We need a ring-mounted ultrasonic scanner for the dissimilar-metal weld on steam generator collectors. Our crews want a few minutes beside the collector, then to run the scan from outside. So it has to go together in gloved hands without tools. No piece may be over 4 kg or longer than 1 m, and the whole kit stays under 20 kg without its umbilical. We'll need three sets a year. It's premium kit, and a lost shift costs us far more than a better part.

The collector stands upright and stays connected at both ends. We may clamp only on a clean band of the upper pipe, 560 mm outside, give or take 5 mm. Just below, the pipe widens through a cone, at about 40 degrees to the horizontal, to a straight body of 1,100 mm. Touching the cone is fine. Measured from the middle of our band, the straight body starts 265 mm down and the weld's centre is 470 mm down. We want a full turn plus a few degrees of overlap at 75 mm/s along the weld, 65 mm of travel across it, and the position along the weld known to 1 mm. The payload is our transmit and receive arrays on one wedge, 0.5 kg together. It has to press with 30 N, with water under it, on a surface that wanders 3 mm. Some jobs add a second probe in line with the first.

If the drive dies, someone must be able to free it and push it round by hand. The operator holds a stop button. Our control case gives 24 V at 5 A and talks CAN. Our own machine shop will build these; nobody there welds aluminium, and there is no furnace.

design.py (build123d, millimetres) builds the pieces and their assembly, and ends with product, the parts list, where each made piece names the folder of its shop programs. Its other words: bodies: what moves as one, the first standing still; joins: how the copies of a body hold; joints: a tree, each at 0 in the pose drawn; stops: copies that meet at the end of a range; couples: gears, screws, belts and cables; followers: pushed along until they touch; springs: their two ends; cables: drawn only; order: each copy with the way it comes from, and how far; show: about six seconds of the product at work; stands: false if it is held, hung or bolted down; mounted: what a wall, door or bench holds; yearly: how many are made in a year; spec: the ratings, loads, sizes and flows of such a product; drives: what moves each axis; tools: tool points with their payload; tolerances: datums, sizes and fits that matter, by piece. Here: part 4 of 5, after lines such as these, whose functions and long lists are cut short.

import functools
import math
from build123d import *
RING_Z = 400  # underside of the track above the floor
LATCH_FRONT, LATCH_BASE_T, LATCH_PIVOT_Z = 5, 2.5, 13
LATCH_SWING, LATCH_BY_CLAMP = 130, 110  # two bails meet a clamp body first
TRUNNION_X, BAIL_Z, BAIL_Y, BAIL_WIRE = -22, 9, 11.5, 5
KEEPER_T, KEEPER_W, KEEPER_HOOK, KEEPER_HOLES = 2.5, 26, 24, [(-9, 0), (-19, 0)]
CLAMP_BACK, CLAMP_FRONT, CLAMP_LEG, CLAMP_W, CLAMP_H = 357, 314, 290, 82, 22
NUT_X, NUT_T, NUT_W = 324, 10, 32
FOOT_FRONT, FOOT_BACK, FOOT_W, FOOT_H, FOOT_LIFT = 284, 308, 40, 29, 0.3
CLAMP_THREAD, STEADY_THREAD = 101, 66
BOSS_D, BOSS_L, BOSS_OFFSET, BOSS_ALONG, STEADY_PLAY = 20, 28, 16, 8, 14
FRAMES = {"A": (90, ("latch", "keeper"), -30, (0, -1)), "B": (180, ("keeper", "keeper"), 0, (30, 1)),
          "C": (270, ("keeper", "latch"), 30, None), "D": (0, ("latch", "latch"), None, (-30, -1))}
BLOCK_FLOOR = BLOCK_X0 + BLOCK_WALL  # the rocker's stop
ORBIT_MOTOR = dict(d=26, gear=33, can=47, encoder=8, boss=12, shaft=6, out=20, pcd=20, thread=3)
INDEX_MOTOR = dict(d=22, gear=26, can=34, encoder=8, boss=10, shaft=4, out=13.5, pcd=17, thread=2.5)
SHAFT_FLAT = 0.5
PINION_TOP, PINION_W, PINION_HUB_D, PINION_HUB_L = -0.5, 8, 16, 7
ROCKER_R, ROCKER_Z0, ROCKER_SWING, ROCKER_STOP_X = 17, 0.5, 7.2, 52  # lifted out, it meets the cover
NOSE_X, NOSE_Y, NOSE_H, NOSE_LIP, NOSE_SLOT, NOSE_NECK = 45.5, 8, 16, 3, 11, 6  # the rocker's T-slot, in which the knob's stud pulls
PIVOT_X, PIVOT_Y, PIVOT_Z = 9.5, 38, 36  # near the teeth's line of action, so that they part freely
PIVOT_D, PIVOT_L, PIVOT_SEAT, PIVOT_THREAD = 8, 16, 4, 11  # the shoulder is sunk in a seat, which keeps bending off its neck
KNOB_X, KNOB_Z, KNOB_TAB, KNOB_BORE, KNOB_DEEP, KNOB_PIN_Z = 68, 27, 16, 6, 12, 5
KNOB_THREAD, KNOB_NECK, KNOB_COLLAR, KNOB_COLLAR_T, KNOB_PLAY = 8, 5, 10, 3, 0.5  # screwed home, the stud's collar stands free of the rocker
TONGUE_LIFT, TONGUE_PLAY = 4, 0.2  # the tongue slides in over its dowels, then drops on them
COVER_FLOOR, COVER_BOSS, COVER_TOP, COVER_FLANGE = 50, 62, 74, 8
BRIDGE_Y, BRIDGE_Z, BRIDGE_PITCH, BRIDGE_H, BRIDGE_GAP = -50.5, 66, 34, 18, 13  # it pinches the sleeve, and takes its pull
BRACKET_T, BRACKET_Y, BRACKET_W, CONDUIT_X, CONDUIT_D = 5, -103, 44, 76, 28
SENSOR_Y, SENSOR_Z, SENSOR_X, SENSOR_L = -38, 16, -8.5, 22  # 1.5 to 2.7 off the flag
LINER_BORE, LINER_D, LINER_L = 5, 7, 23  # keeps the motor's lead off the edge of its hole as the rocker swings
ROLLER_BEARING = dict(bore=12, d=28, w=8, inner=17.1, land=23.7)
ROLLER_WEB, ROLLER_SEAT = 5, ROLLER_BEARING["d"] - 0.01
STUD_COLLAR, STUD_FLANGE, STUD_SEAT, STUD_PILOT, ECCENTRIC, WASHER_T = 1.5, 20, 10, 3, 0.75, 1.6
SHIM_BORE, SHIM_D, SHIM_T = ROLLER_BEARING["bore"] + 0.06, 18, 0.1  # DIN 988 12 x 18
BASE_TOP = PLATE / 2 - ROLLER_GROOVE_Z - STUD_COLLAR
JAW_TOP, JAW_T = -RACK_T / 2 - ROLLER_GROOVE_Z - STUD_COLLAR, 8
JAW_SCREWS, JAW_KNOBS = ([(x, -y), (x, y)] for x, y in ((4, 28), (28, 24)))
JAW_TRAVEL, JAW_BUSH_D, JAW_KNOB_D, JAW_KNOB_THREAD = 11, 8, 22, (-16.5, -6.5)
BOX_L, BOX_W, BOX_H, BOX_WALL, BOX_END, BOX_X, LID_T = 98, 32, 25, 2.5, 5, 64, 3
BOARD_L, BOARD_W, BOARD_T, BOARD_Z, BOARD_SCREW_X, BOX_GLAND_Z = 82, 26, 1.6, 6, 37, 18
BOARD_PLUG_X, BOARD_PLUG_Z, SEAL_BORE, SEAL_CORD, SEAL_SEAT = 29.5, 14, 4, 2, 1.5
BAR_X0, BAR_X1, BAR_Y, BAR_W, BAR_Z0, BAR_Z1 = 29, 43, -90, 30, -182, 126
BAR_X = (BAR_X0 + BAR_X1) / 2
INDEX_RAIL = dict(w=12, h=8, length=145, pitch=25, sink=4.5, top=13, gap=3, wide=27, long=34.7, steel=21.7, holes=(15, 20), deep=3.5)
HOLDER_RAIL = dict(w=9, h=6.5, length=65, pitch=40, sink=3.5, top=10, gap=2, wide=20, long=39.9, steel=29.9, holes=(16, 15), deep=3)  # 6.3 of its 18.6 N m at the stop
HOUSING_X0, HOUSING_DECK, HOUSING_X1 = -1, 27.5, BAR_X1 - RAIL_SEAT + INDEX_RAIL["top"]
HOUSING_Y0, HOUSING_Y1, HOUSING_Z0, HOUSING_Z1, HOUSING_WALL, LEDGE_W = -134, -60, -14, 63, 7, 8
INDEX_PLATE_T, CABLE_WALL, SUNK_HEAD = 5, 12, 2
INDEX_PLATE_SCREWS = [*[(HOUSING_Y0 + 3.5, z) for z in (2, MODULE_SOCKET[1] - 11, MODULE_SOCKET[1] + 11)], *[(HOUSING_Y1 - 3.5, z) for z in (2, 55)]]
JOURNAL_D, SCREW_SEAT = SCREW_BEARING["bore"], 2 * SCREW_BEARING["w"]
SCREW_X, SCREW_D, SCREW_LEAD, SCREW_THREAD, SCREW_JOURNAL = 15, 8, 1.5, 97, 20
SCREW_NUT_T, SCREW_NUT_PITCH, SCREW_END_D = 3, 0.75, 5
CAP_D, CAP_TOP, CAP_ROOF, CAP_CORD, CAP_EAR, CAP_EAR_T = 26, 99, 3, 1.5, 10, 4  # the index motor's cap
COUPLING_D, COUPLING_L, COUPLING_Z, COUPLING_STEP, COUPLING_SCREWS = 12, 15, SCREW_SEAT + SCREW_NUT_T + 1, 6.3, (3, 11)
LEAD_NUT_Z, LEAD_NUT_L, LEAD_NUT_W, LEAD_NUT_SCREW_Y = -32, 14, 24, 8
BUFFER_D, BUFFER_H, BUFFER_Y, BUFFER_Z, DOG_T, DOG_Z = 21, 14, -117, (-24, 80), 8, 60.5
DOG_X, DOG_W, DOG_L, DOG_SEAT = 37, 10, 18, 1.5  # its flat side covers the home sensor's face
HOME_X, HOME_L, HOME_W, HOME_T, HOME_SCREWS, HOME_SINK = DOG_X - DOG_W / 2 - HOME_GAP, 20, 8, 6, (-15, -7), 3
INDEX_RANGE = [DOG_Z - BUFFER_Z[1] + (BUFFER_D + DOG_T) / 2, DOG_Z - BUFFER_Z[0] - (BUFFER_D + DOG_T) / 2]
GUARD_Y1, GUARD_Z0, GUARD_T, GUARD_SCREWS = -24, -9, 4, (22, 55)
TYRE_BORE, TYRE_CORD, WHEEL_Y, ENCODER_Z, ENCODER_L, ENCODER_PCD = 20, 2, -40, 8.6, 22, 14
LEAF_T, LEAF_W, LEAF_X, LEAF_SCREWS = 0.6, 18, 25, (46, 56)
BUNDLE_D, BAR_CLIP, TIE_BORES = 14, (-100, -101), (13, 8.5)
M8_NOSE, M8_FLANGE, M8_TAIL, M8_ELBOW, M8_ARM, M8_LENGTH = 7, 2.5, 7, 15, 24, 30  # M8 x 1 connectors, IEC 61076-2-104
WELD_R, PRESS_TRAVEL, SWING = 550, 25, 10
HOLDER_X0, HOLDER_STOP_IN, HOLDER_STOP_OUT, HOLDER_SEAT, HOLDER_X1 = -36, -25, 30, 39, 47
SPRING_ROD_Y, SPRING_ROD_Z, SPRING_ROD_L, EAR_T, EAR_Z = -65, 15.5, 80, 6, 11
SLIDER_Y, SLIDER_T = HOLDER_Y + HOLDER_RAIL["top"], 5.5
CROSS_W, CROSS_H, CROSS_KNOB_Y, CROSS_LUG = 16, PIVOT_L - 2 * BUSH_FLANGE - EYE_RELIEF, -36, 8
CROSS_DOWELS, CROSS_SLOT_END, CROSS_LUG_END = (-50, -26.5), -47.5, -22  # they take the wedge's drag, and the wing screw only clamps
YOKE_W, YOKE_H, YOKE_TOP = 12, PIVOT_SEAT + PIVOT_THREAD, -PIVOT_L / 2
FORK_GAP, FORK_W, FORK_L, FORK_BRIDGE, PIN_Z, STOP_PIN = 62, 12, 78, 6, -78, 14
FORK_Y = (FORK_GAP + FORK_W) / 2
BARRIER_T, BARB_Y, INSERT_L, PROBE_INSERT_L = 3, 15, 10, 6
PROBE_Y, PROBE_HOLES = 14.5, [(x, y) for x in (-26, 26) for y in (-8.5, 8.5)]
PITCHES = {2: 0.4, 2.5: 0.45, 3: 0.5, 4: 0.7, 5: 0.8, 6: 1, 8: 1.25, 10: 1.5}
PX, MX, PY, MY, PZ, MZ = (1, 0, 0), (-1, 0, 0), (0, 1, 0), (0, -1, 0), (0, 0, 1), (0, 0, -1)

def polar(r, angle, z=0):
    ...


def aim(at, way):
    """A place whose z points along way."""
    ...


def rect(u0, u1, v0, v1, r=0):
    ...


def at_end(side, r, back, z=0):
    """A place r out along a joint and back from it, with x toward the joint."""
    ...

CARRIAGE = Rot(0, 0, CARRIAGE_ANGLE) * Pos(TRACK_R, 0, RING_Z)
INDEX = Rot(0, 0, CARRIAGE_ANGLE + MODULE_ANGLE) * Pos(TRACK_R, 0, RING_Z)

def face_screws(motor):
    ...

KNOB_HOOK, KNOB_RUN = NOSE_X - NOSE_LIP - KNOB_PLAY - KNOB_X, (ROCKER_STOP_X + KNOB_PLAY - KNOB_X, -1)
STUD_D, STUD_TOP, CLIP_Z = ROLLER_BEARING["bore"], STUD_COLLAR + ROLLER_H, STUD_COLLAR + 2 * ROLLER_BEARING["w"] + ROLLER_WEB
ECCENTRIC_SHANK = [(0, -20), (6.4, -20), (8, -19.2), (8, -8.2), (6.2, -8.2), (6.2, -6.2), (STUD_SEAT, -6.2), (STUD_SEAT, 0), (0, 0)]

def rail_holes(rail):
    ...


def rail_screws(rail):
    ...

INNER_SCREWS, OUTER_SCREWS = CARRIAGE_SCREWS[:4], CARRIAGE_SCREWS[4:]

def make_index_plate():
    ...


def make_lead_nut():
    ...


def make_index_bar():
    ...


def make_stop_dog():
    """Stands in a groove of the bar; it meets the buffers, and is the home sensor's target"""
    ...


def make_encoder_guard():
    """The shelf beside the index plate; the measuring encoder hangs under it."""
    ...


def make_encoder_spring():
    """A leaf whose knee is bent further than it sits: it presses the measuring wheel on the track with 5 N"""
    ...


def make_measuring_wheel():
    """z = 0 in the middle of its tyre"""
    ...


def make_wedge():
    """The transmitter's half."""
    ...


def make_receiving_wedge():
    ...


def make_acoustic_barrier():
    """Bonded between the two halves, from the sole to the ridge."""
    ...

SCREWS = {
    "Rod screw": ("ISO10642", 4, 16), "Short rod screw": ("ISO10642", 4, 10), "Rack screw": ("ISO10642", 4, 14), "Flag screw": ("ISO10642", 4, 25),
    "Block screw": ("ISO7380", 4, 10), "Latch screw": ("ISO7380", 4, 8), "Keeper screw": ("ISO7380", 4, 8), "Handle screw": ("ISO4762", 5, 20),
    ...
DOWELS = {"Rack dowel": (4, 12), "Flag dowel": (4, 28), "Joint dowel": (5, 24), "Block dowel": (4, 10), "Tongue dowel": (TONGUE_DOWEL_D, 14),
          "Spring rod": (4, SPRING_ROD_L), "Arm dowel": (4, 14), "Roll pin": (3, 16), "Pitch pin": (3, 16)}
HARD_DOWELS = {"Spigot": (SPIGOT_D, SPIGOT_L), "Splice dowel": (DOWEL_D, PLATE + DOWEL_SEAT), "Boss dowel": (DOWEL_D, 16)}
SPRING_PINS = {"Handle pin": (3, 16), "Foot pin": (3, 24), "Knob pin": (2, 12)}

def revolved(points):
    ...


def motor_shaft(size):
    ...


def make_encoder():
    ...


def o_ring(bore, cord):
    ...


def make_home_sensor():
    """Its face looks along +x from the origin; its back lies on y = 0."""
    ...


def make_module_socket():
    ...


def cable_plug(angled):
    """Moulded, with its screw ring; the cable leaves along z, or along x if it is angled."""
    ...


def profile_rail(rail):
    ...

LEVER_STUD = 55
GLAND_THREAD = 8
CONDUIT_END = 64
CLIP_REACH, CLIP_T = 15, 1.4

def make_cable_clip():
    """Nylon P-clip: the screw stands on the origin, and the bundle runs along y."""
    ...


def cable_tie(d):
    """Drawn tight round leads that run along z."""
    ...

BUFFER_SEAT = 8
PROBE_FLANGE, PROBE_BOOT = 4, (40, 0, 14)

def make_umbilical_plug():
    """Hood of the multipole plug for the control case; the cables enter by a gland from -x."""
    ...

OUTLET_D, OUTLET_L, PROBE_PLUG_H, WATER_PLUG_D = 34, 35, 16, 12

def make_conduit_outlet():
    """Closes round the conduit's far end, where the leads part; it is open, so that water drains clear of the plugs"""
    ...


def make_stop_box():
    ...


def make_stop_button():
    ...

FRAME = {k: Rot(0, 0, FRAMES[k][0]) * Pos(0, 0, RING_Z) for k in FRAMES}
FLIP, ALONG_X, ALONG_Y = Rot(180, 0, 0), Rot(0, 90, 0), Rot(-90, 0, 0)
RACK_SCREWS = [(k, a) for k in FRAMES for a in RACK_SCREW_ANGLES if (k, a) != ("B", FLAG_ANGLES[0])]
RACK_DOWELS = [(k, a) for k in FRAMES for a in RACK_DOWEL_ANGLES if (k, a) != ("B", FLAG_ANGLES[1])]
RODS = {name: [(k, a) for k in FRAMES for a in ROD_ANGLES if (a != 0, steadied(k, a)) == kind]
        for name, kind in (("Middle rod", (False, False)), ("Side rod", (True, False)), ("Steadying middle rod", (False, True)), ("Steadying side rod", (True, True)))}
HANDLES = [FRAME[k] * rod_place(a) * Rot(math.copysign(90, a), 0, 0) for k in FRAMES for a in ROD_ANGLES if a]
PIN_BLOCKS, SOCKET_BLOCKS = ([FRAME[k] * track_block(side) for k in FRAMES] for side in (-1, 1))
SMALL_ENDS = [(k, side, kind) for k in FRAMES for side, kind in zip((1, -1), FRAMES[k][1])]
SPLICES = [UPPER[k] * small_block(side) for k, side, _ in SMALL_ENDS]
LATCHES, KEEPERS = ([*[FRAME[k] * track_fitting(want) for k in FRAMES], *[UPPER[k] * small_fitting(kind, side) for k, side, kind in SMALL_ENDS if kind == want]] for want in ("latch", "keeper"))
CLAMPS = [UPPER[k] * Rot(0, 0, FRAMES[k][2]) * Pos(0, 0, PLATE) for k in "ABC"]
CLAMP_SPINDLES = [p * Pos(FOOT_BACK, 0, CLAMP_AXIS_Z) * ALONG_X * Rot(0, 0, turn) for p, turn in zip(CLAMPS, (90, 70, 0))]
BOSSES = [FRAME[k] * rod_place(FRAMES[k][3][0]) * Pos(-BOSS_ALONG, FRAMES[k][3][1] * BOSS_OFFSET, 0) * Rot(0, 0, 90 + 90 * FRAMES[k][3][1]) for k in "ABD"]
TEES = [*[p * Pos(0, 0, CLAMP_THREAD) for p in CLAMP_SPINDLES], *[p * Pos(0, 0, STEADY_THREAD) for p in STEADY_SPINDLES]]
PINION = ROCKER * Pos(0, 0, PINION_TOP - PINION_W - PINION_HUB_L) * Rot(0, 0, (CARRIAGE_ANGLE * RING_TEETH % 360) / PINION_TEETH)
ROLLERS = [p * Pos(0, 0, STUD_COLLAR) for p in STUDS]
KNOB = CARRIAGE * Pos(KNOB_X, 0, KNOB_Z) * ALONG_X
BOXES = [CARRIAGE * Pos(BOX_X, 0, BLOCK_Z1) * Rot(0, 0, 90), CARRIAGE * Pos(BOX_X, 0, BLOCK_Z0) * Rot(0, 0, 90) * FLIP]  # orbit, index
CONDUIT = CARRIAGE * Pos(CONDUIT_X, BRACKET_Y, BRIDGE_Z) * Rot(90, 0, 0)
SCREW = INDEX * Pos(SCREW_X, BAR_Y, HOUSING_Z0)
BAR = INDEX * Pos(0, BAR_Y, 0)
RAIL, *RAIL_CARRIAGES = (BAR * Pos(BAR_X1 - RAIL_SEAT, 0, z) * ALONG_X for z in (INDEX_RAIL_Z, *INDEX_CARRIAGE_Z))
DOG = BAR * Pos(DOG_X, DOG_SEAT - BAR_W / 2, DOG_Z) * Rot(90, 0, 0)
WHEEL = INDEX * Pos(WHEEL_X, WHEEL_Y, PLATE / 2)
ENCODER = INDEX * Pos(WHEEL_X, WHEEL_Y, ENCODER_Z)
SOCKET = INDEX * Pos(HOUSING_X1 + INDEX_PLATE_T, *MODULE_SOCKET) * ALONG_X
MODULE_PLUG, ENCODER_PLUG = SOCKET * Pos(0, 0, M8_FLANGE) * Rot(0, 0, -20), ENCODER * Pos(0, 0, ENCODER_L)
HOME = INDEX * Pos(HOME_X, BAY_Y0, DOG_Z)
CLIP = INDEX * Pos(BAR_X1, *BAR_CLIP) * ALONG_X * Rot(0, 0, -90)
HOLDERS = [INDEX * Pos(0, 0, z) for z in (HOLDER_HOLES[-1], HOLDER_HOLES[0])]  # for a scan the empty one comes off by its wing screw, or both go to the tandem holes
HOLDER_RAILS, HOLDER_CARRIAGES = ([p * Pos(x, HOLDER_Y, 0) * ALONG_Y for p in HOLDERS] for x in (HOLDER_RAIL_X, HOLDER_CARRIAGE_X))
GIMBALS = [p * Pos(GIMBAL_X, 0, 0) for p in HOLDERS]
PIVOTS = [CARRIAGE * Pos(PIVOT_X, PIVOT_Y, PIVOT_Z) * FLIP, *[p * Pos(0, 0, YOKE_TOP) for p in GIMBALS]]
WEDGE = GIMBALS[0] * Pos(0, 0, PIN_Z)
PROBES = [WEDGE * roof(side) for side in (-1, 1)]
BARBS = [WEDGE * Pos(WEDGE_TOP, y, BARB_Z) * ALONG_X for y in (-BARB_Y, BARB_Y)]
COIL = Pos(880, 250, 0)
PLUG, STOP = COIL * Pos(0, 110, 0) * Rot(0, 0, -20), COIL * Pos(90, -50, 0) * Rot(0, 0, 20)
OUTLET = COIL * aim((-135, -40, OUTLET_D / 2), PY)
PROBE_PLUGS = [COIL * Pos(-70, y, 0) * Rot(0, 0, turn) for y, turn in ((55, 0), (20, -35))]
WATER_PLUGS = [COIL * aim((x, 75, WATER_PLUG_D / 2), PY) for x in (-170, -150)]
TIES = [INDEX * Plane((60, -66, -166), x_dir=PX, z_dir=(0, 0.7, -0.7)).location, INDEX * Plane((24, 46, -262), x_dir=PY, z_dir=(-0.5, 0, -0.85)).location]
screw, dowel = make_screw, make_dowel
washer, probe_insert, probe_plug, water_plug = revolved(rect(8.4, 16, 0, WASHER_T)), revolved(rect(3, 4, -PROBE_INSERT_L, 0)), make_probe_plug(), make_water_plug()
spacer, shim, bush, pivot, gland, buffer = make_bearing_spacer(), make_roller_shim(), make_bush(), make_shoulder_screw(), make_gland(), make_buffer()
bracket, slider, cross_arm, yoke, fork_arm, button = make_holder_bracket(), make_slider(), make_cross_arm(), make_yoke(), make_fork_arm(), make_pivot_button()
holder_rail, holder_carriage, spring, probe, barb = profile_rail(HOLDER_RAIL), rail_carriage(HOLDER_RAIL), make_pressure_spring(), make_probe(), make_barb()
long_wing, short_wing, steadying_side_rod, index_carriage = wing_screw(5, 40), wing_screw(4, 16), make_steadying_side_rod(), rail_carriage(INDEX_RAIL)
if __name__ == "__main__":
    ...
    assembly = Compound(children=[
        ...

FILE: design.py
        BAR * Pos(SCREW_X, 0, LEAD_NUT_Z) * make_lead_nut(),  # Lead nut-1
        *[BAR * aim((BAR_X1, y, LEAD_NUT_Z), PX) * screw("Nut screw") for y in (-LEAD_NUT_SCREW_Y, LEAD_NUT_SCREW_Y)],  # Nut screw
        BAR * make_index_bar(),  # Index bar-1
        DOG * make_stop_dog(),  # Stop dog-1
        DOG * Pos(0, 0, DOG_L) * screw("Dog screw"),  # Dog screw-1
        HOME * make_home_sensor(),  # Home sensor-1
        *[INDEX * aim((HOME_X + x, HOUSING_Y0 + HOME_SINK, DOG_Z), MY) * screw("Sensor screw") for x in HOME_SCREWS],  # Sensor screw
        RAIL * profile_rail(INDEX_RAIL),  # Index rail-1
        *[p * index_carriage for p in RAIL_CARRIAGES],  # Index rail carriage
        *[p * Pos(x, y, rail["h"] - rail["sink"]) * screw("Rail screw") for p, rail in ((RAIL, INDEX_RAIL), *[(p, HOLDER_RAIL) for p in HOLDER_RAILS]) for x, y in rail_screws(rail)],  # Rail screw
        *[INDEX * aim((HOUSING_X1 + INDEX_PLATE_T, y, z), PX) * screw("Carriage screw") for y, z in INNER_SCREWS],  # Carriage screw
        *[INDEX * aim((HOUSING_X1 + INDEX_PLATE_T - SUNK_HEAD, y, z), PX) * screw("Outer carriage screw") for y, z in OUTER_SCREWS],  # Outer carriage screw
        *[INDEX * aim((HOUSING_DECK, BUFFER_Y, z), PX) * buffer for z in BUFFER_Z],  # Buffer
        *[INDEX * aim((HOUSING_DECK + BUFFER_SEAT, BUFFER_Y, z), PX) * screw("Buffer screw") for z in BUFFER_Z],  # Buffer screw
        INDEX * make_index_plate(),  # Index plate-1
        *[INDEX * aim((HOUSING_X1 + INDEX_PLATE_T, y, z), PX) * screw("Plate screw") for y, z in INDEX_PLATE_SCREWS],  # Plate screw
        SOCKET * make_module_socket(),  # Module socket-1
        MODULE_PLUG * cable_plug(True),  # Module plug-1
        INDEX * make_encoder_guard(),  # Encoder guard-1
        *[INDEX * aim((HOUSING_DECK + GUARD_T, HOUSING_Y1 + LEDGE_W / 2, z), PX) * screw("Plate screw") for z in GUARD_SCREWS],  # Plate screw
        INDEX * Pos(0, WHEEL_Y, 0) * make_encoder_spring(),  # Encoder spring-1
        *[INDEX * aim((LEAF_X - LEAF_T, WHEEL_Y, z), MX) * screw("Leaf screw") for z in LEAF_SCREWS],  # Leaf screw
        ENCODER * make_encoder(),  # Measuring encoder-1
        ENCODER * motor_shaft(dict(shaft=4, out=14)),  # Encoder shaft-1
        *[ENCODER * Pos(0, y, -LEAF_T) * FLIP * screw("Encoder screw") for y in (-ENCODER_PCD / 2, ENCODER_PCD / 2)],  # Encoder screw
        ENCODER_PLUG * cable_plug(False),  # Encoder plug-1
        WHEEL * make_measuring_wheel(),  # Measuring wheel-1
        WHEEL * o_ring(TYRE_BORE, TYRE_CORD),  # Wheel tyre-1
        WHEEL * aim((5 - SHAFT_FLAT, 0, -5.5), PX) * screw("Wheel set screw"),  # Wheel set screw-1
        CLIP * make_cable_clip(),  # Cable clip-1
        CLIP * Pos(0, 0, 2 * CLIP_T) * screw("Clip screw"),  # Clip screw-1
        TIES[0] * cable_tie(TIE_BORES[0]),  # Bundle tie-1
        TIES[1] * cable_tie(TIE_BORES[1]),  # Lead tie-1
        *[p * bracket for p in HOLDERS],  # Holder bracket
        *[p * Pos(BAR_X, BAR_Y - BAR_W / 2, 0) * Rot(90, 0, 0) * Rot(0, 0, turn) * long_wing for p, turn in zip(HOLDERS, (90, 0))],  # Holder wing screw
        *[p * holder_rail for p in HOLDER_RAILS],  # Holder rail
        *[p * holder_carriage for p in HOLDER_CARRIAGES],  # Holder rail carriage
        *[p * slider for p in HOLDERS],  # Slider
        *[p * Pos(x, y, HOLDER_RAIL["top"] + SLIDER_T) * screw("Carriage screw") for p in HOLDER_CARRIAGES for x, y in rail_holes(HOLDER_RAIL)],  # Carriage screw
        *[p * aim((HOLDER_X1, SPRING_ROD_Y, z), MX) * dowel("Spring rod") for p in HOLDERS for z in (-SPRING_ROD_Z, SPRING_ROD_Z)],  # Spring rod
        *[p * aim((HOLDER_STOP_IN + EAR_T, SPRING_ROD_Y, z), PX) * spring for p in HOLDERS for z in (-SPRING_ROD_Z, SPRING_ROD_Z)],  # Pressure spring
        *[p * aim((CROSS_W / 2 + CROSS_LUG, y, 0), MX) * dowel("Arm dowel") for p in GIMBALS for y in CROSS_DOWELS],  # Arm dowel
        *[p * cross_arm for p in GIMBALS],  # Cross arm
        *[p * Pos(CROSS_W / 2 + CROSS_LUG, CROSS_KNOB_Y, 0) * ALONG_X * Rot(0, 0, 90) * short_wing for p in GIMBALS],  # Fork wing screw
        *[p * yoke for p in GIMBALS],  # Yoke
        *[p * Pos(0, -STOP_PIN, YOKE_TOP - 8) * dowel("Roll pin") for p in GIMBALS],  # Roll pin
        *[p * Pos(0, y, 0) * fork_arm for p in GIMBALS for y in (-FORK_Y, FORK_Y)],  # Fork arm
        *[p * aim((YOKE_W / 2 + FORK_BRIDGE, -FORK_Y, YOKE_TOP - YOKE_H / 2), PX) * screw("Fork screw") for p in GIMBALS],  # Fork screw
        *[p * Pos(YOKE_W / 2 + FORK_BRIDGE, FORK_Y, YOKE_TOP - YOKE_H / 2) * ALONG_X * Rot(0, 0, turn) * short_wing for p, turn in zip(GIMBALS, (-45, 40))],  # Fork wing screw
        *[p * aim((0, side * FORK_GAP / 2, PIN_Z), (0, -side, 0)) * button for p in GIMBALS for side in (-1, 1)],  # Pivot button
        *[p * aim((0, -FORK_GAP / 2 - FORK_W, PIN_Z + STOP_PIN), PY) * dowel("Pitch pin") for p in GIMBALS],  # Pitch pin
        WEDGE * make_wedge(),  # Wedge-1
        WEDGE * make_receiving_wedge(),  # Receiving wedge-1
        WEDGE * Pos(0, BARRIER_T / 2, 0) * Rot(90, 0, 0) * make_acoustic_barrier(),  # Acoustic barrier-1
        *[p * Pos(x, y, 0) * probe_insert for p in PROBES for x, y in PROBE_HOLES],  # Probe insert
        *[p * probe for p in PROBES],  # Array probe
        *[p * Pos(x, y, PROBE_FLANGE) * screw("Probe screw") for p in PROBES for x, y in PROBE_HOLES],  # Probe screw
        *[p * revolved(rect(5, 6, -INSERT_L, 0)) for p in BARBS],  # Barb insert
        *[p * barb for p in BARBS],  # Water barb
        OUTLET * make_conduit_outlet(),  # Conduit outlet-1
        *[p * probe_plug for p in PROBE_PLUGS],  # Probe plug
        *[p * water_plug for p in WATER_PLUGS],  # Water plug
        PLUG * make_umbilical_plug(),  # Umbilical plug-1
        STOP * make_stop_box(),  # Stop box-1
        STOP * make_stop_button(),  # Stop button-1
    ])


# ---------------------------------------------------------------- the product
def the(name, *numbers):
    return [f"{name}-{n}" for n in numbers or (1,)]


def run(name, first, count):
    return the(name, *range(first, first + count))


def point(place, *at):
    return [round(v, 3) for v in (place * Pos(*at or (0, 0, 0))).position]


def along(place, way):
    return [round(v, 6) for v in (place * Pos(way)).position - place.position]


def put(copies, place, way, travel=40, **more):
    return {"put": copies, "from": along(place, way), "travel": travel, **more}


def group(name, first, *steps):
    return {"group": name, "steps": [{"put": first}, *steps]}


def joint(name, kind, on, place, way, span=None, **more):
    return {"name": name, "type": kind, "on": on, "moves": name, "at": point(place), "axis": along(place, way), **({"range": span} if span else {}), **more}


def thread(male, d, start, end, pitch=None):
    return {"male": male, "d": d, "pitch": pitch or PITCHES[d], "from": list(start), "to": list(end)}


def made(name, material, finish, **more):
    return {name: {"folder": name.lower().replace(" ", "_"), "material": material, "finish": finish, **more}}


def bought(name, what, material, finish, grams, *threads, **more):
    return {name: {"bought": what, "material": material, "finish": finish, "grams": grams, **({"threads": list(threads)} if threads else {}), **more}}


ALUMINIUM, STAINLESS, WIRE = "aluminium 6061-T6", "stainless steel 303", "stainless steel 304"
PALE, GREY, BRIGHT, BLACK = "#d9d3bd anodised aluminium", "#8f8d86 anodised aluminium", "stainless steel", "black plastic"
LATCH = "pull-action toggle latch clamp 150 x 44 with M5 U-bolt, 2500 N"
ORBIT_UNIT = "planetary gear motor 26 mm, 24 V 20 W, 100:1, 50 rpm, 2.8 N m, 500-line encoder, lip seal"
INDEX_UNIT = "planetary gear motor 22 mm, 24 V 10 W, 20:1, 600 rpm, 0.13 N m, 500-line encoder"
ENCODER_UNIT = "incremental encoder 20 mm, 5 V, 1000 lines, IP65, M8 plug"
BIG_RAIL, SMALL_RAIL = "profile rail and two carriages miniature 12, standard, 145 long, stainless, 2.84 kN", "profile rail and carriage miniature 9, long, 65 long, stainless, 2.55 kN"
STOP_UNIT = "hand-held emergency stop pendant, 40 mm head, 2 NC, 24 V 3 A"
PIECES = [
    *[made(name, ALUMINIUM, PALE) for name in ("Large arc", "Rack", "Small arc A", "Small arc B", "Small arc C", "Small arc D", "Pin block", "Socket block", "Spigot block", "Spigot socket", "Clamp body",
                                               "Drive block", "Jaw", "Motor rocker", "Cable bridge", "Adapter", "Index housing", "Index plate", "Motor plate", "Encoder guard", "Measuring wheel")],
    made("Roller base", ALUMINIUM, PALE, threads=[thread(False, 6, (x, y, JAW_TOP), (x, y, BASE_TOP)) for x, y in JAW_KNOBS]),
    made("Drive cover", ALUMINIUM, PALE, threads=[thread(False, KNOB_THREAD, *[(x, 0, KNOB_Z) for x in (ROCKER_STOP_X, KNOB_X)])]),
    *[made(name, ALUMINIUM, GREY) for name in ("Index bar", "Holder bracket", "Slider", "Cross arm", "Yoke", "Fork arm")],
    *[made(name, "stainless steel 430", "#8f8d86 steel") for name in ("Zero flag", "Stop dog")],  # ferritic, so that the sensors have their whole range
    made("Middle rod", ALUMINIUM, "aluminium"), made("Side rod", ALUMINIUM, "aluminium"),
    *[made(name, ALUMINIUM, "aluminium") for name in ("Steadying middle rod", "Steadying side rod")],
    made("Steadying boss", ALUMINIUM, "aluminium", threads=[thread(False, 10, (0, 0, -BOSS_L / 2), (0, 0, BOSS_L / 2))]),
    made("Steadying spindle", STAINLESS, BRIGHT, threads=[thread(True, 10, (0, 0, 0), (0, 0, STEADY_THREAD))]),
    made("Clamp spindle", "stainless steel 420", BRIGHT, threads=[thread(True, 10, (0, 0, 0), (0, 0, CLAMP_THREAD))]),
    made("Clamp nut", "phosphor bronze", "bronze", threads=[thread(False, 10, (0, 0, 0), (0, 0, NUT_T))]),
    made("Thrust piece", "phosphor bronze", "bronze"), made("Clamp foot", "acetal (POM)", "#e6e1cf plastic"), made("Clamp pad", "rubber EPDM", "black rubber"), made("Foot guide", "acetal (POM)", "#474c55 plastic"),
    made("Eccentric stud", STAINLESS, BRIGHT, threads=[thread(True, 8, (0, ECCENTRIC, ECCENTRIC_SHANK[3][1]), (0, ECCENTRIC, ECCENTRIC_SHANK[0][1]))]),
    made("Jaw knob", STAINLESS, BRIGHT, threads=[thread(True, 6, *[(0, 0, z) for z in JAW_KNOB_THREAD])]),
    made("Knob stud", STAINLESS, BRIGHT, threads=[thread(True, KNOB_THREAD, *[(0, 0, z) for z in KNOB_RUN])]),
    *[made(name, STAINLESS, BRIGHT) for name in ("Guide roller", "Fixed stud", "Bearing spacer", "Jaw bush", "Lever sleeve", "Pinion", "Coupling", "Pivot button")],
    made("Lead screw", STAINLESS, BRIGHT, threads=[thread(True, SCREW_D, (0, 0, -5), (0, 0, -4 - SCREW_THREAD), SCREW_LEAD),
                                                   thread(True, JOURNAL_D, (0, 0, SCREW_SEAT), (0, 0, COUPLING_Z - 0.5), SCREW_NUT_PITCH)]),
    made("Lead nut", "phosphor bronze", "bronze", threads=[thread(False, SCREW_D, (0, 0, -LEAD_NUT_L / 2), (0, 0, LEAD_NUT_L / 2), SCREW_LEAD)]),
    made("Rocker spring", WIRE, BRIGHT), made("Pressure spring", WIRE, BRIGHT), made("Bearing retainer", WIRE, BRIGHT),
    made("Encoder spring", "stainless spring steel 301", BRIGHT, flexible=True), made("Conduit bracket", ALUMINIUM, "#1e1f22 anodised aluminium"),
    *[made(name, "PA12", "#23252a plastic") for name in ("Driver box", "Box lid", "Motor cap")], made("Driver board", "FR4", "green plastic"), made("Index board", "FR4", "green plastic"),
    made("Box gasket", "foam", "black rubber"),  # closed-cell EPDM
    *[made(name, "PS", "#b9b8b0 plastic") for name in ("Wedge", "Receiving wedge")],  # the cross-linked grade: at 2330 m/s the slope gives 40 degrees in steel
    made("Acoustic barrier", "cork", "cork"),
    *[{name: {"bought": f"{standard} {'' if standard == 'TAPPING' else 'M'}{m}x{length}", "material": WIRE, "finish": BRIGHT}} for name, (standard, m, length) in SCREWS.items()],
    *[{name: {"bought": f"ISO2338 {d}x{length}", "material": WIRE, "finish": BRIGHT}} for name, (d, length) in DOWELS.items()],
    *[bought(name, f"hardened dowel pin {d} m6 x {length}, stainless C1, ISO 8734", "stainless steel 420", "ground steel", round(d * d * length / 165, 1)) for name, (d, length) in HARD_DOWELS.items()],
    *[bought(name, f"slotted spring pin ISO 8752 {d} x {length}, heavy duty, stainless", "stainless spring steel 301", BRIGHT, round(d * d * length / 270, 1), flexible=True) for name, (d, length) in SPRING_PINS.items()],
    *[{name: {"bought": what, "material": WIRE, "finish": BRIGHT}} for name, what in (("Dome nut", "DIN1587 M10"), ("Stud nut", "ISO7040 M8"), ("Stud washer", "ISO7089 M8"), ("Bearing nut", f"ISO4035 M6x{SCREW_NUT_PITCH}"))],
    bought("Roller shim", f"shim ring {STUD_D} x {SHIM_D} x {SHIM_T}, DIN 988, stainless, from a set of 0.1 to 0.5", WIRE, BRIGHT, 0.1),
    bought("Roller clip", "shaft circlip DIN 471 12 x 1, groove 11.5 x 1.1, stainless", "stainless spring steel 301", BRIGHT, 0.5, flexible=True),
    *[{f"{name} bearing {ring}": {"bought": f"BEARING {size}"}} for name, size in (("Roller", 6001), ("Screw", 696)) for ring in ("inner", "outer")],  # stainless, sealed on both sides
    {"Wheel tyre": {"bought": f"ORING {TYRE_BORE}x{TYRE_CORD}"}, "Box seal": {"bought": f"ORING {SEAL_BORE}x{SEAL_CORD}"}, "Cap seal": {"bought": f"ORING {INDEX_MOTOR['d'] - 2}x{CAP_CORD}"},
     "Barb insert": {"bought": f"INSERT M5x{INSERT_L}"}, "Probe insert": {"bought": f"INSERT M3x{PROBE_INSERT_L}"}},
    bought("Bow handle", "bow handle 120 mm, feet for 15 mm rod", "PA6-GF30", BLACK, 38),
    *[bought(name, f"torque-limiting T-handle 80 mm, slips at {limit} N m when tightened, solid when loosened, bore 8 H9, cross hole", "aluminium", finish, 55)
      for name, limit, finish in (("T-handle", 4, "black paint"), ("Cone handle", 0.5, "#d8b02a paint"))],
    bought("Latch base", LATCH, WIRE, BRIGHT, 41), bought("Latch lever", LATCH, WIRE, BRIGHT, 47), bought("Latch grip", LATCH, "PVC", "#a8222c plastic", 6),
    bought("Long bail", LATCH, WIRE, BRIGHT, 50), bought("Short bail", LATCH, WIRE, BRIGHT, 39), bought("Keeper", "keeper for pull-action latch clamp, 2500 N", WIRE, BRIGHT, 20),
    bought("Pivot screw", "shoulder screw 8 x 20, M6, ISO 7379, stainless", WIRE, BRIGHT, 15, thread(True, 6, (0, 0, -PIVOT_SEAT - 2.6), (0, 0, -PIVOT_SEAT - PIVOT_THREAD))),
    bought("Pivot bush", "flanged plain bush 8 x 10 x 7.5, flange 15, plastic", "PA6", "dark grey plastic", 0.45),
    *[bought(name, unit, "steel", "dark grey paint", grams, *[thread(False, size["thread"], (x, y, 0), (x, y, 5)) for x, y in face_screws(size)])
      for name, unit, size, grams in (("Orbit gearmotor", ORBIT_UNIT, ORBIT_MOTOR, 205), ("Index gearmotor", INDEX_UNIT, INDEX_MOTOR, 125))],
    bought("Orbit motor shaft", ORBIT_UNIT, "steel", "steel", 6), bought("Index motor shaft", INDEX_UNIT, "steel", "steel", 2),

    bought("Measuring encoder", ENCODER_UNIT, "aluminium", "black paint", 20, *[thread(False, 2, (0, y, 0), (0, y, 4.5)) for y in (-ENCODER_PCD / 2, ENCODER_PCD / 2)],
           thread(True, 8, (0, 0, ENCODER_L), (0, 0, ENCODER_L + M8_NOSE), 1)),
    bought("Encoder shaft", ENCODER_UNIT, "steel", "steel", 2),
    bought("Zero sensor", "inductive proximity sensor M8 x 22 with its nut, 24 V, 4 mm range", "brass", "nickel", 9, thread(True, 8, (0, 0, 0), (0, 0, BLOCK_FLOOR - SENSOR_X), 1)),
    bought("Home sensor", "inductive proximity sensor, flat 20 x 8 x 6, 5 to 30 V, 2 mm range", "brass", "nickel", 5, *[thread(False, 2.5, (x, 0, 0), (x, HOME_T, 0)) for x in HOME_SCREWS]),
    bought("Module socket", "circular connector M8 A, 8 pins, panel, front mount, 30 V, 1.5 A", "brass", "nickel", 6, thread(True, 8, (0, 0, 0), (0, 0, -M8_TAIL), 1), thread(True, 8, (0, 0, M8_FLANGE), (0, 0, M8_FLANGE + M8_NOSE), 1)),
    *[bought(name, f"circular cable plug M8 A, {kind}, 30 V, 1.5 A", "PA6", BLACK, 5, thread(False, 8, (0, 0, 0), (0, 0, M8_NOSE), 1)) for name, kind in (("Module plug", "8 pins, angled"), ("Encoder plug", "4 pins, straight"))],
    bought("Index rail", BIG_RAIL, "stainless steel 420", "ground steel", 94), bought("Holder rail", SMALL_RAIL, "stainless steel 420", "ground steel", 25),
    *[bought(name, unit, "stainless steel 420", "ground steel", grams, *[thread(False, 3, (x, y, rail["top"]), (x, y, rail["top"] - rail["deep"])) for x, y in rail_holes(rail)])
      for name, unit, rail, grams in (("Index rail carriage", BIG_RAIL, INDEX_RAIL, 34), ("Holder rail carriage", SMALL_RAIL, HOLDER_RAIL, 26))],
    bought("Star knob", "star knob 32, steel bush with bore 6 H7 and cross hole, DIN 6336", "PA6-GF30", BLACK, 12),
    bought("Clamping lever", f"adjustable clamping lever M6 x {LEVER_STUD}, lever 50 mm, stainless", WIRE, BRIGHT, 49, thread(True, 6, (0, 0, 0), (0, 0, -LEVER_STUD))),
    bought("Holder wing screw", "wing knob 22 mm, M5 x 40 stainless stud", WIRE, BLACK, 8, thread(True, 5, (0, 0, 0), (0, 0, -40))),
    bought("Fork wing screw", "wing knob 22 mm, M4 x 16 stainless stud", WIRE, BLACK, 4, thread(True, 4, (0, 0, 0), (0, 0, -16))),
    bought("Cable gland", "cable gland M8 x 1.25, cable 3 to 4.5 mm, IP68", "PA6", BLACK, 1.5, thread(True, 8, (0, 0, 0), (0, 0, -GLAND_THREAD))),
    bought("Gland nut", "locknut M8 x 1.25 for cable glands, polyamide", "PA6", BLACK, 0.3, thread(False, 8, (0, 0, 0), (0, 0, 3))),
    bought("Lead liner", f"silicone sleeve bush {LINER_BORE} x {LINER_D}, {LINER_L} long", "silicone", "black rubber", 0.7),
    bought("Conduit fitting", "two-part conduit fitting M25 x 1.5 for 28 mm corrugated conduit", "PA6", BLACK, 14, thread(True, 25, (0, 0, 0), (0, 0, -11), 1.5)),
    bought("Conduit nut", "two-part locknut M25 x 1.5, polyamide", "PA6", BLACK, 3, thread(False, 25, (0, 0, 0), (0, 0, 5), 1.5)),
    bought("Conduit end", "two-part corrugated conduit 28 mm, polyamide", "PA6", BLACK, 6), bought("Cable clip", "nylon P-clip 14 mm, 10 wide, M4, natural", "PA6", "white plastic", 1.4),
    bought("Conduit outlet", "two-part end sleeve for 28 mm corrugated conduit", "PA6", BLACK, 14),
    *[bought(name, f"nylon cable tie 2.5 wide, closed to {d} mm", "PA6", "white plastic", 0.2, flexible=True) for name, d in zip(("Bundle tie", "Lead tie"), TIE_BORES)],
    bought("Probe plug", "phased-array probe connector, 32 coaxial ways", "aluminium", "#1f2f4d paint", 45),
    bought("Water plug", "quick coupling plug, size 2.7, for 6 mm tube, nickel-plated brass", "brass", "nickel", 11),
    bought("Buffer", "rubber bumper 21 x 14 with a steel washer moulded in, M5", "rubber", "black rubber", 6),
    bought("Array probe", "phased-array probe 1.5 MHz, 32 elements", WIRE, "#6d6d69 steel", 95),
    bought("Water barb", "hose barb fitting M5, hose 4 mm, straight, nickel-plated brass", "brass", "nickel", 3.4, thread(True, 5, (0, 0, 0), (0, 0, -4.5))),
    bought("Umbilical plug", "supply plug with hood, 24 poles, 24 V 10 A", "PA6-GF30", "#1f2f4d plastic", 140),
    bought("Stop box", STOP_UNIT, "ABS", "#e3dcc0 plastic", 125), bought("Stop button", STOP_UNIT, "PA6", "#b5262a plastic", 14),
]

BAILS = [*run("Long bail", 1, 4), *run("Short bail", 1, 4)]
nearest = lambda place, places: min(range(len(places)), key=lambda i: (places[i].position - place.position).length)
PAIRED = [nearest(p, KEEPERS) for p in LATCHES]  # the keeper that each latch pulls on
KEEPER_ARCS = [*run("Large arc", 1, 4), *[f"Small arc {k}-1" for k, _, kind in SMALL_ENDS if kind == "keeper"]]
SPLICE_NAMES = {"latch": "Spigot block", "keeper": "Spigot socket"}
SPLICE_COPIES = [f"{SPLICE_NAMES[kind]}-{sum(end[2] == kind for end in SMALL_ENDS[:j])}" for j, (_, _, kind) in enumerate(SMALL_ENDS, 1)]
bearing = lambda name, n: [*the(f"{name} bearing inner", n), *the(f"{name} bearing outer", n)]
BODIES = {
    "ring": the("Large arc"),
    "orbit": [*the("Drive block"), *the("Roller base"), *run("Base screw", 1, 4), *the("Jaw"), *the("Jaw screw", 1, 2), *the("Fixed stud", 1, 2), *the("Eccentric stud", 1, 2), *the("Stud nut", 1, 2),
              *the("Stud washer", 1, 2), *the("Jaw bush", 1, 2), *the("Jaw knob", 1, 2), *the("Tongue dowel", 1, 2), *the("Home sensor"), *the("Sensor screw", 1, 2), *the("Module socket"), *the("Module plug"), *the("Encoder plug"),
              *run("Roller bearing inner", 1, 8), *run("Bearing spacer", 1, 4), *the("Screw bearing outer", 1, 2), *run("Roller shim", 1, 4), *run("Roller clip", 1, 4), *the("Pivot screw"), *the("Rocker spring"), *the("Zero sensor"), *the("Drive cover"),
              *run("Cover screw", 1, 3), *the("Lever sleeve"), *the("Clamping lever"), *the("Conduit bracket"), *the("Cable bridge"), *the("Bridge screw", 1, 2), *the("Conduit fitting"), *the("Conduit nut"), *the("Conduit end"),
              *the("Driver box", 1, 2), *run("Box seal", 1, 4), *the("Driver board"), *the("Index board"), *run("Board screw", 1, 4), *the("Box gasket", 1, 2), *the("Box lid", 1, 2), *run("Lid screw", 1, 8), *run("Cable gland", 1, 7), *run("Gland nut", 1, 5), *the("Lead liner"),
              *the("Adapter"), *run("Adapter screw", 1, 4), *the("Index housing"), *the("Bearing retainer"), *the("Retainer screw", 1, 2), *the("Motor plate"), *the("Index gearmotor"), *the("Motor cap"), *the("Cap seal"), *the("Cap screw"),
              *run("Index motor screw", 1, 3), *the("Motor plate screw", 1, 2), *the("Index rail carriage", 1, 2), *run("Carriage screw", 1, 4), *run("Outer carriage screw", 1, 4), *the("Buffer", 1, 2), *the("Buffer screw", 1, 2),
              *the("Index plate"), *run("Plate screw", 1, 7), *the("Encoder guard"), *the("Encoder spring"), *the("Leaf screw", 1, 2), *the("Measuring encoder"), *the("Encoder screw", 1, 2)],
    "engaging knob": [*the("Star knob"), *the("Knob stud"), *the("Knob pin")],
    "rocker": [*the("Motor rocker"), *the("Pivot bush", 1, 2), *the("Orbit gearmotor"), *run("Orbit motor screw", 1, 3)],
    "pinion": [*the("Pinion"), *the("Orbit motor shaft"), *the("Pinion set screw", 1, 2)],
    **{f"roller {n}": [*the("Guide roller", n), *run("Roller bearing outer", 2 * n - 1, 2)] for n in (1, 2, 3, 4)},
    "measuring wheel": [*the("Measuring wheel"), *the("Wheel tyre"), *the("Wheel set screw"), *the("Encoder shaft")],
    "lead screw": [*the("Lead screw"), *the("Bearing nut"), *the("Coupling"), *the("Coupling set screw", 1, 2), *the("Index motor shaft"), *the("Screw bearing inner", 1, 2)],
    "index": [*the("Index bar"), *the("Lead nut"), *the("Nut screw", 1, 2), *the("Stop dog"), *the("Dog screw"), *the("Index rail"), *run("Rail screw", 1, 10), *the("Cable clip"), *the("Clip screw"), *the("Bundle tie"),
              *the("Holder bracket", 1, 2), *the("Holder wing screw", 1, 2), *the("Holder rail", 1, 2), *run("Spring rod", 1, 4), *run("Pressure spring", 1, 4)],
    **{f"pressure {n}": [*the("Slider", n), *the("Holder rail carriage", n), *run("Carriage screw", 4 * n + 1, 4), *run("Arm dowel", 2 * n - 1, 2), *the("Cross arm", n), *the("Fork wing screw", n), *run("Pivot bush", 2 * n + 1, 2)] for n in (1, 2)},
    **{f"roll {n}": [*the("Yoke", n), *the("Pivot screw", n + 1), *the("Roll pin", n), *run("Fork arm", 2 * n - 1, 2), *the("Fork screw", n), *the("Fork wing screw", n + 2),
                     *run("Pivot button", 2 * n - 1, 2), *the("Pitch pin", n)] for n in (1, 2)},
    "pitch": [*the("Wedge"), *the("Receiving wedge"), *the("Acoustic barrier"), *the("Lead tie"), *the("Array probe", 1, 2), *run("Probe insert", 1, 8), *run("Probe screw", 1, 8), *the("Barb insert", 1, 2), *the("Water barb", 1, 2)],
    **{f"clamp screw {n}": [*the("Clamp spindle", n), *the("T-handle", n), *the("Handle pin", n)] for n in (1, 2, 3)},
    **{f"clamp foot {n}": [*the("Clamp foot", n), *the("Thrust piece", n), *the("Foot pin", n), *the("Clamp pad", n), *the("Foot guide", n), *run("Foot screw", 2 * n - 1, 2)] for n in (1, 2, 3)},
    **{f"steadying screw {n}": [*the("Steadying spindle", n), *the("Dome nut", n), *the("Cone handle", n), *the("Handle pin", n + 3)] for n in (1, 2, 3)},
    **{f"latch {n}": [*the("Latch lever", n), *the("Latch grip", n)] for n in range(1, 9)},
    **{f"bail {n}": [BAILS[n - 1]] for n in range(1, 9)},
}

CLAMP_RANGE = [FOOT_BACK - CLAMP_FRONT, FOOT_BACK + CLAMP_THREAD - CLAMP_BACK]
KNOB_REACH = math.sqrt(KNOB_COLLAR ** 2 - NOSE_NECK ** 2) / 2  # where the collar's edge meets the swung lips
KNOB_LIFT = KNOB_PLAY + (NOSE_X - NOSE_LIP - PIVOT_X) * (1 / math.cos(math.radians(ROCKER_SWING)) - 1) + (PIVOT_Y - KNOB_REACH) * math.tan(math.radians(ROCKER_SWING))
turns = lambda mm, pitch: round(360 * mm / pitch, 1)
JOINTS = [
    joint("orbit", "hinge", "ring", Pos(0, 0, RING_Z), PZ, [-185, 185]),  # for collectors, which stand upright: the ring lies level, and no weight turns this axis
    joint("index", "slide", "orbit", RAIL_CARRIAGES[0], PX, INDEX_RANGE),
    joint("lead screw", "hinge", "orbit", SCREW, PZ),
    joint("engaging knob", "screw", "orbit", KNOB, PZ, [0, turns(KNOB_LIFT, PITCHES[KNOB_THREAD])], pitch=PITCHES[KNOB_THREAD]),
    joint("rocker", "hinge", "orbit", PIVOTS[0], MZ, [0, ROCKER_SWING]),
    joint("pinion", "hinge", "rocker", PINION * Pos(0, 0, PINION_HUB_L + PINION_W / 2), PZ),
    *[joint(f"roller {n}", "hinge", "orbit", p * Pos(0, 0, ROLLER_BEARING["w"] + ROLLER_WEB / 2), PZ) for n, p in enumerate(ROLLERS, 1)],
    joint("measuring wheel", "hinge", "orbit", WHEEL, PZ),
    *[joint(f"pressure {n}", "slide", "index", p, PX, [0, PRESS_TRAVEL]) for n, p in enumerate(HOLDER_CARRIAGES, 1)],
    *[joint(f"roll {n}", "hinge", f"pressure {n}", p, PZ, [-SWING, SWING], holds_by="load") for n, p in enumerate(GIMBALS, 1)],
    joint("pitch", "hinge", "roll 1", WEDGE, PY, [-SWING, SWING], holds_by="load"),
    *[joint(f"clamp screw {n}", "screw", "ring", p * Pos(0, 0, NUT_X - FOOT_BACK), MZ, [turns(v, 1.5) for v in CLAMP_RANGE], pitch=1.5) for n, p in enumerate(CLAMP_SPINDLES, 1)],
    *[joint(f"clamp foot {n}", "slide", "ring", p, MZ, CLAMP_RANGE) for n, p in enumerate(CLAMP_SPINDLES, 1)],
    *[joint(f"steadying screw {n}", "screw", "ring", p, MZ, [turns(-STEADY_PLAY, 1.5), turns(STEADY_PLAY, 1.5)], pitch=1.5) for n, p in enumerate(BOSSES, 1)],
    *[joint(f"latch {n}", "hinge", "ring", p * Pos(0, 0, LATCH_PIVOT_Z), PY, [0, LATCH_BY_CLAMP if n > 6 else LATCH_SWING], holds_by="hand") for n, p in enumerate(LATCHES, 1)],  # shut, the bail's pull holds it 4 mm past centre
    *[joint(f"bail {n}", "hinge", f"latch {n}", p * Pos(TRUNNION_X, 0, BAIL_Z), MY, [-10, 150]) for n, p in enumerate(LATCHES, 1)],
]


def frame_steps(i, k):
    """One frame, from its large arc up."""
    f, n, steady = FRAME[k], i + 1, "ABD".find(k) + 1
    rods = {a: f"{name}-{j}" for name, places in RODS.items() for j, (at, a) in enumerate(places, 1) if at == k}
    feet = lambda end: [f"{name}-{6 * i + 2 * j + end}" for name in ("Rod screw", "Short rod screw") for j in range(3)]
    steps = []
    if steady:
        p, pair = BOSSES[steady - 1], 2 * steady - 1
        steps += [group(f"boss {k}", the("Steadying boss", steady), put(run("Boss dowel", pair, 2), p, PY, 15)),
                  group(f"steadying rod {k}", [rods[FRAMES[k][3][0]]], put([f"@boss {k}"], p, MY, 20), put(run("Boss screw", pair, 2), p, MY, 25))]
        rods[FRAMES[k][3][0]] = f"@steadying rod {k}"
    steps += [put([name], f, PZ) for name in rods.values()]
    steps += [put(feet(1), f, MZ), put(the(f"Small arc {k}"), f, PZ), put(feet(2), f, PZ), put(the("Rack", n), f, MZ),
              put([f"Rack dowel-{j}" for j, (at, _) in enumerate(RACK_DOWELS, 1) if at == k], f, PZ), put([f"Rack screw-{j}" for j, (at, _) in enumerate(RACK_SCREWS, 1) if at == k], f, PZ),
              put(run("Rack end screw", 2 * n - 1, 2), f, MZ)]
    if k == "B":
        steps += [put(the("Zero flag"), f, PZ), put([*the("Flag dowel"), *the("Flag screw")], f, PZ)]
    steps += [put([*the("Pin block", n), *the("Socket block", n)], f, PZ, 20), put(the("Block dowel", n, n + 4), f, PZ, 20),
              put([*run("Block screw", 2 * n - 1, 2), *run("Block screw", 2 * n + 7, 2)], f, PZ, 20), put(run("Joint dowel", 2 * n - 1, 2), PIN_BLOCKS[i], PX)]
    for j in (2 * n - 1, 2 * n):
        p, kind = SPLICES[j - 1], SMALL_ENDS[j - 1][2]
        count = sum(end[2] == kind for end in SMALL_ENDS[:j])
        if kind == "latch":
            steps += [group(f"spigot {count}", the("Spigot block", count), put(the("Spigot", count), p, PX))]
        steps += [put([f"@spigot {count}" if kind == "latch" else f"Spigot socket-{count}"], p, PZ, 20), put(run("Splice screw", 4 * j - 3, 4), p, PZ, 25), put(run("Splice dowel", 2 * j - 1, 2), p, MZ, 15),
                  put(the("Bow handle", j), HANDLES[j - 1], PZ), put(run("Handle screw", 2 * j - 1, 2), HANDLES[j - 1], PZ, 55)]
    if steady:
        p, t = BOSSES[steady - 1], steady + 3
        steps += [put(the("Steadying spindle", steady), p, PZ, 60), put(the("Dome nut", steady), p, MZ, 20), put(the("Cone handle", steady), p, PZ, 25), put(the("Handle pin", t), TEES[t - 1], PY, 20)]
    return group(f"frame {k}", the("Large arc", n), *steps)


def clamp_steps(n):
    p = CLAMPS[n - 1]
    return [group(f"foot {n}", the("Clamp foot", n), group(f"pad {n}", the("Thrust piece", n), put(the("Clamp pad", n), p, MX, 10)), put([f"@pad {n}"], p, MX, 30)),
            group(f"clamp {n}", the("Clamp body", n), put(the("Clamp nut", n), p, PZ), put(the("Clamp spindle", n), p, PX, 70), put([f"@foot {n}"], p, MX), put(the("Foot pin", n), p, MZ),
                  put(the("Foot guide", n), p, MZ, 10), put(run("Foot screw", 2 * n - 1, 2), p, MZ, 20),
                  put(the("T-handle", n), p, PX, 25), put(the("Handle pin", n), TEES[n - 1], PY, 20)),
            put([f"@clamp {n}"], p, PZ), put(run("Clamp screw", 2 * n - 1, 2), p, MZ, 20)]


def latch_steps(n):
    p, k = LATCHES[n - 1], PAIRED[n - 1] + 1
    hooked = {"at": point(KEEPERS[k - 1], -KEEPER_HOOK, 0, BAIL_Z), "axis": along(p, PY), "angle": 40}
    return [put(the("Keeper", k), p, PZ), put(run("Keeper screw", 2 * k - 1, 2), p, PZ, 20),
            {"put": [*the("Latch base", n), *the("Latch lever", n), *the("Latch grip", n), BAILS[n - 1]], "turn": hooked, "path": [along(p, (5.5, 0, 0)), along(p, (0, 0, 40))]}, put(run("Latch screw", 4 * n - 3, 4), p, PZ)]


def roller_steps(n):
    return [group(f"roller {n}", the("Guide roller", n), put(bearing("Roller", 2 * n - 1), CARRIAGE, MZ, 10), put(the("Bearing spacer", n), CARRIAGE, PZ, 15), put(bearing("Roller", 2 * n), CARRIAGE, PZ, 10)),
            put([f"@roller {n}"], CARRIAGE, PZ, 25), put(the("Roller shim", n), CARRIAGE, PZ, 10), put(the("Roller clip", n), CARRIAGE, PZ, 10)]


def box_steps(n):
    p = BOXES[n - 1]
    return [group(f"box {n}", the("Driver box", n), put(run("Box seal", 2 * n - 1, 2), p, MZ, 5)), put([f"@box {n}"], p, PZ), put(the(("Driver board", "Index board")[n - 1]), p, PZ), put(run("Board screw", 2 * n - 1, 2), p, PZ), put(the("Cable gland", 2 * n - 1), p, MX, 10),
            put(the("Cable gland", 2 * n), p, PX, 10), put(the("Gland nut", 2 * n - 1), p, PX, 6), put(the("Gland nut", 2 * n), p, MX, 6), put(the("Box gasket", n), p, PZ), put(the("Box lid", n), p, PZ), put(run("Lid screw", 4 * n - 3, 4), p, PZ, 15)]


def holder_steps(n):
    p = HOLDERS[n - 1]
    wedge = [group("probe", the("Wedge"), put(the("Acoustic barrier"), p, PY, 10), put(the("Receiving wedge"), p, PY, 10), put(the("Barb insert", 1, 2), p, PX, 15), put(the("Water barb", 1, 2), p, PX, 10),
                   *[step for k, seat in enumerate(PROBES) for step in (put(run("Probe insert", 4 * k + 1, 4), seat, PZ, 10), put(the("Array probe", k + 1), seat, PZ), put(run("Probe screw", 4 * k + 1, 4), seat, PZ))]),
             put(["@probe"], p, PY, 20)] if n == 1 else []
    tipped = {"at": point(GIMBALS[n - 1], 0, 0, PIN_Z), "axis": along(p, PY), "angle": 4}
    return [group(f"holder {n}", the("Holder bracket", n), put([*the("Holder rail", n), *the("Holder rail carriage", n)], p, PY),
                  put(the("Rail screw", 2 * n + 5), p, PY, 20, aside={f"Holder rail carriage-{n}": along(p, (PRESS_TRAVEL, 0, 0))}), put(the("Rail screw", 2 * n + 6), p, PY, 20),
                  group(f"slider {n}", the("Slider", n), put(run("Arm dowel", 2 * n - 1, 2), p, MX, 20)),
                  put(run("Pressure spring", 2 * n - 1, 2), p, PY), put([f"@slider {n}"], p, PY), put(run("Carriage screw", 4 * n + 1, 4), p, PY, 15), put(run("Spring rod", 2 * n - 1, 2), p, PX, SPRING_ROD_L + 2),
                  group(f"fork {n}", the("Yoke", n), put(the("Roll pin", n), p, PZ, 20),
                        group(f"cross arm {n}", the("Cross arm", n), put(the("Pivot bush", 2 * n + 1), p, MZ, 10), put(the("Pivot bush", 2 * n + 2), p, PZ, 10)),
                        put([f"@cross arm {n}"], p, PZ, 20), put(the("Pivot screw", n + 1), p, PZ),
                        put(the("Fork arm", 2 * n - 1), p, PX), put(the("Fork screw", n), p, PX), put(the("Pivot button", 2 * n - 1), p, PY, 15), put(the("Pitch pin", n), p, MY, 20), *wedge,
                        group(f"loose arm {n}", the("Fork arm", 2 * n), put(the("Pivot button", 2 * n), p, MY, 15)),
                        {"put": [f"@loose arm {n}"], "turn": tipped, "path": [along(p, (0, 20, 0))]}, put(the("Fork wing screw", n + 2), p, PX, 20)),
                  put([f"@fork {n}"], p, MX), put(the("Fork wing screw", n), p, PX, 20)),
            put([f"@holder {n}"], p, PY, 15), put(the("Holder wing screw", n), p, MY, 45)]


C, M = CARRIAGE, INDEX
ORDER = [
    *[frame_steps(i, k) for i, k in enumerate(FRAMES)],
    {"put": ["@frame A"]}, put(["@frame B"], FRAME["A"] * at_end(1, 0, 0), PX),
    group("second half", ["@frame C"], put(["@frame D"], FRAME["C"] * at_end(1, 0, 0), PX)), put(["@second half"], FRAME["B"] * at_end(1, 0, 0), PX),
    *[step for n in range(1, 9) for step in latch_steps(n)], *[step for n in (1, 2, 3) for step in clamp_steps(n)],
    group("orbit drive", the("Motor rocker"), put(the("Pivot bush", 1), C, PZ, 10), put(the("Pivot bush", 2), C, MZ, 25), put([*the("Orbit gearmotor"), *the("Orbit motor shaft")], C, PZ, 60),
          put(run("Orbit motor screw", 1, 3), C, MZ), put(the("Pinion"), C, MZ, 25), put(the("Pinion set screw", 1), PINION, MX, 10), put(the("Pinion set screw", 2), PINION, MY, 10)),
    group("base", the("Roller base"), put(the("Fixed stud", 1, 2), C, PZ), *roller_steps(1), *roller_steps(2)),
    group("carriage", the("Drive block"), put(the("Tongue dowel", 1, 2), C, PX), put(the("Zero sensor"), C, PX, 60), put(["@orbit drive"], C, PX, 70), put(the("Pivot screw"), C, MZ, 70),
          {"put": the("Knob stud"), "path": [along(C, (0, -25, 0)), along(C, (20, 0, 0))]}, put(the("Rocker spring"), C, PX, 60),
          put(["@base"], C, MZ), put(run("Base screw", 1, 4), C, MZ, 50), put(the("Lead liner"), C, PY, 45), put(the("Cable gland", 5), C, PY, 10), put(the("Cable gland", 6), C, MY, 10), put(the("Drive cover"), C, PX),
          put(run("Cover screw", 1, 3), C, PX), put(the("Star knob"), C, PX, 20), put(the("Knob pin"), KNOB, PY, 20), put(the("Conduit bracket"), C, PX), put(the("Cable bridge"), C, PX), put(the("Bridge screw", 1, 2), C, PX),
          put(the("Conduit fitting"), C, MY, 15), put(the("Conduit nut"), C, PY, 12), put(the("Conduit end"), C, MY, 20), *box_steps(1), *box_steps(2)),
    put(["@carriage"], C, PX),
    group("jaw", the("Jaw"), put(the("Eccentric stud", 1, 2), C, PZ), put(the("Stud washer", 1, 2), C, MZ, 15), put(the("Stud nut", 1, 2), C, MZ, 15), *roller_steps(3), *roller_steps(4)),
    put(["@jaw"], C, MX, 110), put(the("Jaw bush", 1, 2), C, MZ, 15), put(the("Jaw screw", 1, 2), C, MZ), put(the("Jaw knob", 1, 2), C, MZ),
    group("screw", the("Lead screw"), put(bearing("Screw", 1), M, PZ, 25), put(bearing("Screw", 2), M, PZ, 25), put(the("Bearing nut"), M, PZ, 15)),
    group("index drive", the("Motor plate"), put([*the("Index gearmotor"), *the("Index motor shaft")], M, PZ, 20), put(run("Index motor screw", 1, 3), M, MZ, 20)),
    group("cap", the("Motor cap"), put(the("Gland nut", 5), M, MZ, 60), put(the("Cable gland", 7), M, PZ, 10)),
    group("bar", the("Index bar"), put(the("Stop dog"), M, MY, 15), put(the("Dog screw"), M, MY, 30), put([*the("Index rail"), *the("Index rail carriage")], M, PX),
          put(run("Rail screw", 1, 4), M, PX, 20), put(the("Rail screw", 5, 6), M, PX, 20, aside={"Index rail carriage-1": along(M, (0, 0, 50))}), put(the("Index rail carriage", 2), M, PZ, 110)),
    group("odometer", the("Encoder spring"), put([*the("Measuring encoder"), *the("Encoder shaft")], M, PZ, 60), put(the("Encoder screw", 1, 2), M, MZ, 20),
          group("wheel", the("Measuring wheel"), put(the("Wheel tyre"), M, PZ, 10)), put(["@wheel"], M, MZ, 20), put(the("Wheel set screw"), M, PX, 10)),
    group("guard", the("Encoder guard"), put(["@odometer"], M, MX), put(the("Leaf screw", 1, 2), M, MX)),
    group("index module", the("Index housing"), put(["@screw"], M, MZ, 45), put(the("Bearing retainer"), M, MZ, 110), put(the("Retainer screw", 1, 2), M, MZ), put(the("Coupling"), M, PZ, 80),
          put(the("Coupling set screw", 1), M, PX, 45), put(["@index drive"], M, PZ, 80), put(the("Motor plate screw", 1, 2), M, PZ, 80), put(the("Coupling set screw", 2), M, PX, 45),
          put(the("Cap seal"), M, PZ, 50), put(["@cap"], M, PZ, 55), put(the("Cap screw"), M, PZ, 15), put(the("Home sensor"), M, PX, 50), put(the("Sensor screw", 1, 2), M, MY, 20),
          put(the("Lead nut"), M, MZ, 100), put(["@bar"], M, PX), put(the("Nut screw", 1, 2), M, PX), put(the("Buffer", 1, 2), M, PX), put(the("Buffer screw", 1, 2), M, PX),
          put(the("Index plate"), M, PX), put([*run("Plate screw", 1, 5), *run("Carriage screw", 1, 4), *run("Outer carriage screw", 1, 4)], M, PX, 15), put(the("Module socket"), M, PX, 10),
          put(["@guard"], M, PX, 70), put(the("Plate screw", 6, 7), M, PX), put(the("Cable clip"), M, PX), put(the("Clip screw"), M, PX),
          put(the("Adapter"), M, MY), put(run("Adapter screw", 1, 4), M, MY)),
    {"put": ["@index module"], "path": [along(C, (TONGUE_LIFT + 0.15, 0, 0)), along(C, (0, 40, 0))]}, put(the("Lever sleeve"), C, PX), put(the("Clamping lever"), C, PX, 60),
    put(the("Module plug"), M, PX, 15), put(the("Encoder plug"), M, PZ), *holder_steps(2), *holder_steps(1), {"put": [*the("Bundle tie"), *the("Lead tie")], "in_place": "tied"},
    {"put": [*the("Conduit outlet"), *the("Umbilical plug"), *the("Probe plug", 1, 2), *the("Water plug", 1, 2)], "from": [0, 0, 1], "travel": 50}, {"put": [*the("Stop box"), *the("Stop button")], "from": [0, 0, 1], "travel": 50},
]


def lead(body, place, *stations):
    """Stations (x, y, z, way) of a cable on one body."""
    return [[body, point(place, x, y, z), along(place, Vector(way).normalized())] for x, y, z, way in stations]


def cable(d, finish, *leads):
    return {"d": d, "finish": finish, "through": [station for part in leads for station in part]}


def loop(x, y, r, start, sweep, z0, z1):
    """A clockwise turn of the umbilical, lying on the turn before."""
    count = sweep // 45
    return lead("ring", COIL, *[(x + polar(r, start - 45 * k)[0], y + polar(r, start - 45 * k)[1], z0 + (z1 - z0) * k / count, polar(1, start - 45 * k - 90)) for k in range(count + 1)])


def backward(stations):
    return [[body, at, [-v for v in way]] for body, at, way in reversed(stations)]


UMBILICAL = [*lead("orbit", CONDUIT, (0, 0, CONDUIT_END, PZ)), *lead("ring", COIL, (235, 120, 60, (0.2, -1, -0.5))), *loop(-25, -20, 235, -45, 270, 14, 14),
             *loop(20, 0, 210, -20, 270, 42, 42), *loop(50, 60, 195, -10, 90, 70, 70), *lead("ring", COIL, (-90, -108, 42, (-0.8, 0.5, -0.35))), *lead("ring", OUTLET, (0, 0, 0, PZ), (0, 0, 20, PZ))]


def from_outlet(x, z):
    """Out of the conduit's far end, x and z off its middle."""
    return [[body, [a + b for a, b in zip(at, (x, 0, z))], way] for body, at, way in lead("ring", OUTLET, (0, 0, 15, PZ), (0, 0, OUTLET_L + 2, PZ))]


def from_conduit(x, z):
    """From the plug through the conduit and out of its fitting, x and z off the middle."""
    tail = [*from_outlet(x - 3, z), *lead("ring", PLUG, (-20, 3 - x, 21.5 + z, PX))]
    return [*backward([*UMBILICAL[:-1], *tail]), *lead("orbit", C, (CONDUIT_X + x, BRACKET_Y - 5, BRIDGE_Z + z, PY), (CONDUIT_X + x, BRACKET_Y + 11, BRIDGE_Z + z, PY))]


def gland_run(box, side, inward):
    """Between a board's plug and the outside of its gland."""
    way = (-side if inward else side, 0, 0)
    stations = [(side * (BOX_L / 2 + 8), 0, BOX_GLAND_Z, way), (side * (BOX_L / 2 - GLAND_THREAD), 0, BOX_GLAND_Z, way), (side * BOARD_PLUG_X, 0, BOARD_PLUG_Z, (way[0], 0, -0.6 if inward else 0.6))]
    return lead("orbit", box, *(stations if inward else stations[::-1]))


def from_sleeve(x, y):
    """Out of the sleeve's end behind the bar's clip, x and y off its middle."""
    return lead("index", M, (BUNDLE_X + x, BUNDLE_Y + y, BAR_CLIP[1], MZ), (BUNDLE_X + x, BUNDLE_Y + y, BAR_CLIP[1] - 9, MZ))


BUNDLE_X, BUNDLE_Y, PINCH_X = BAR_X1 + BUNDLE_D / 2 + CLIP_T, BAR_CLIP[0] + CLIP_REACH, COVER_FLOOR + BRACKET_T + BRIDGE_GAP / 2
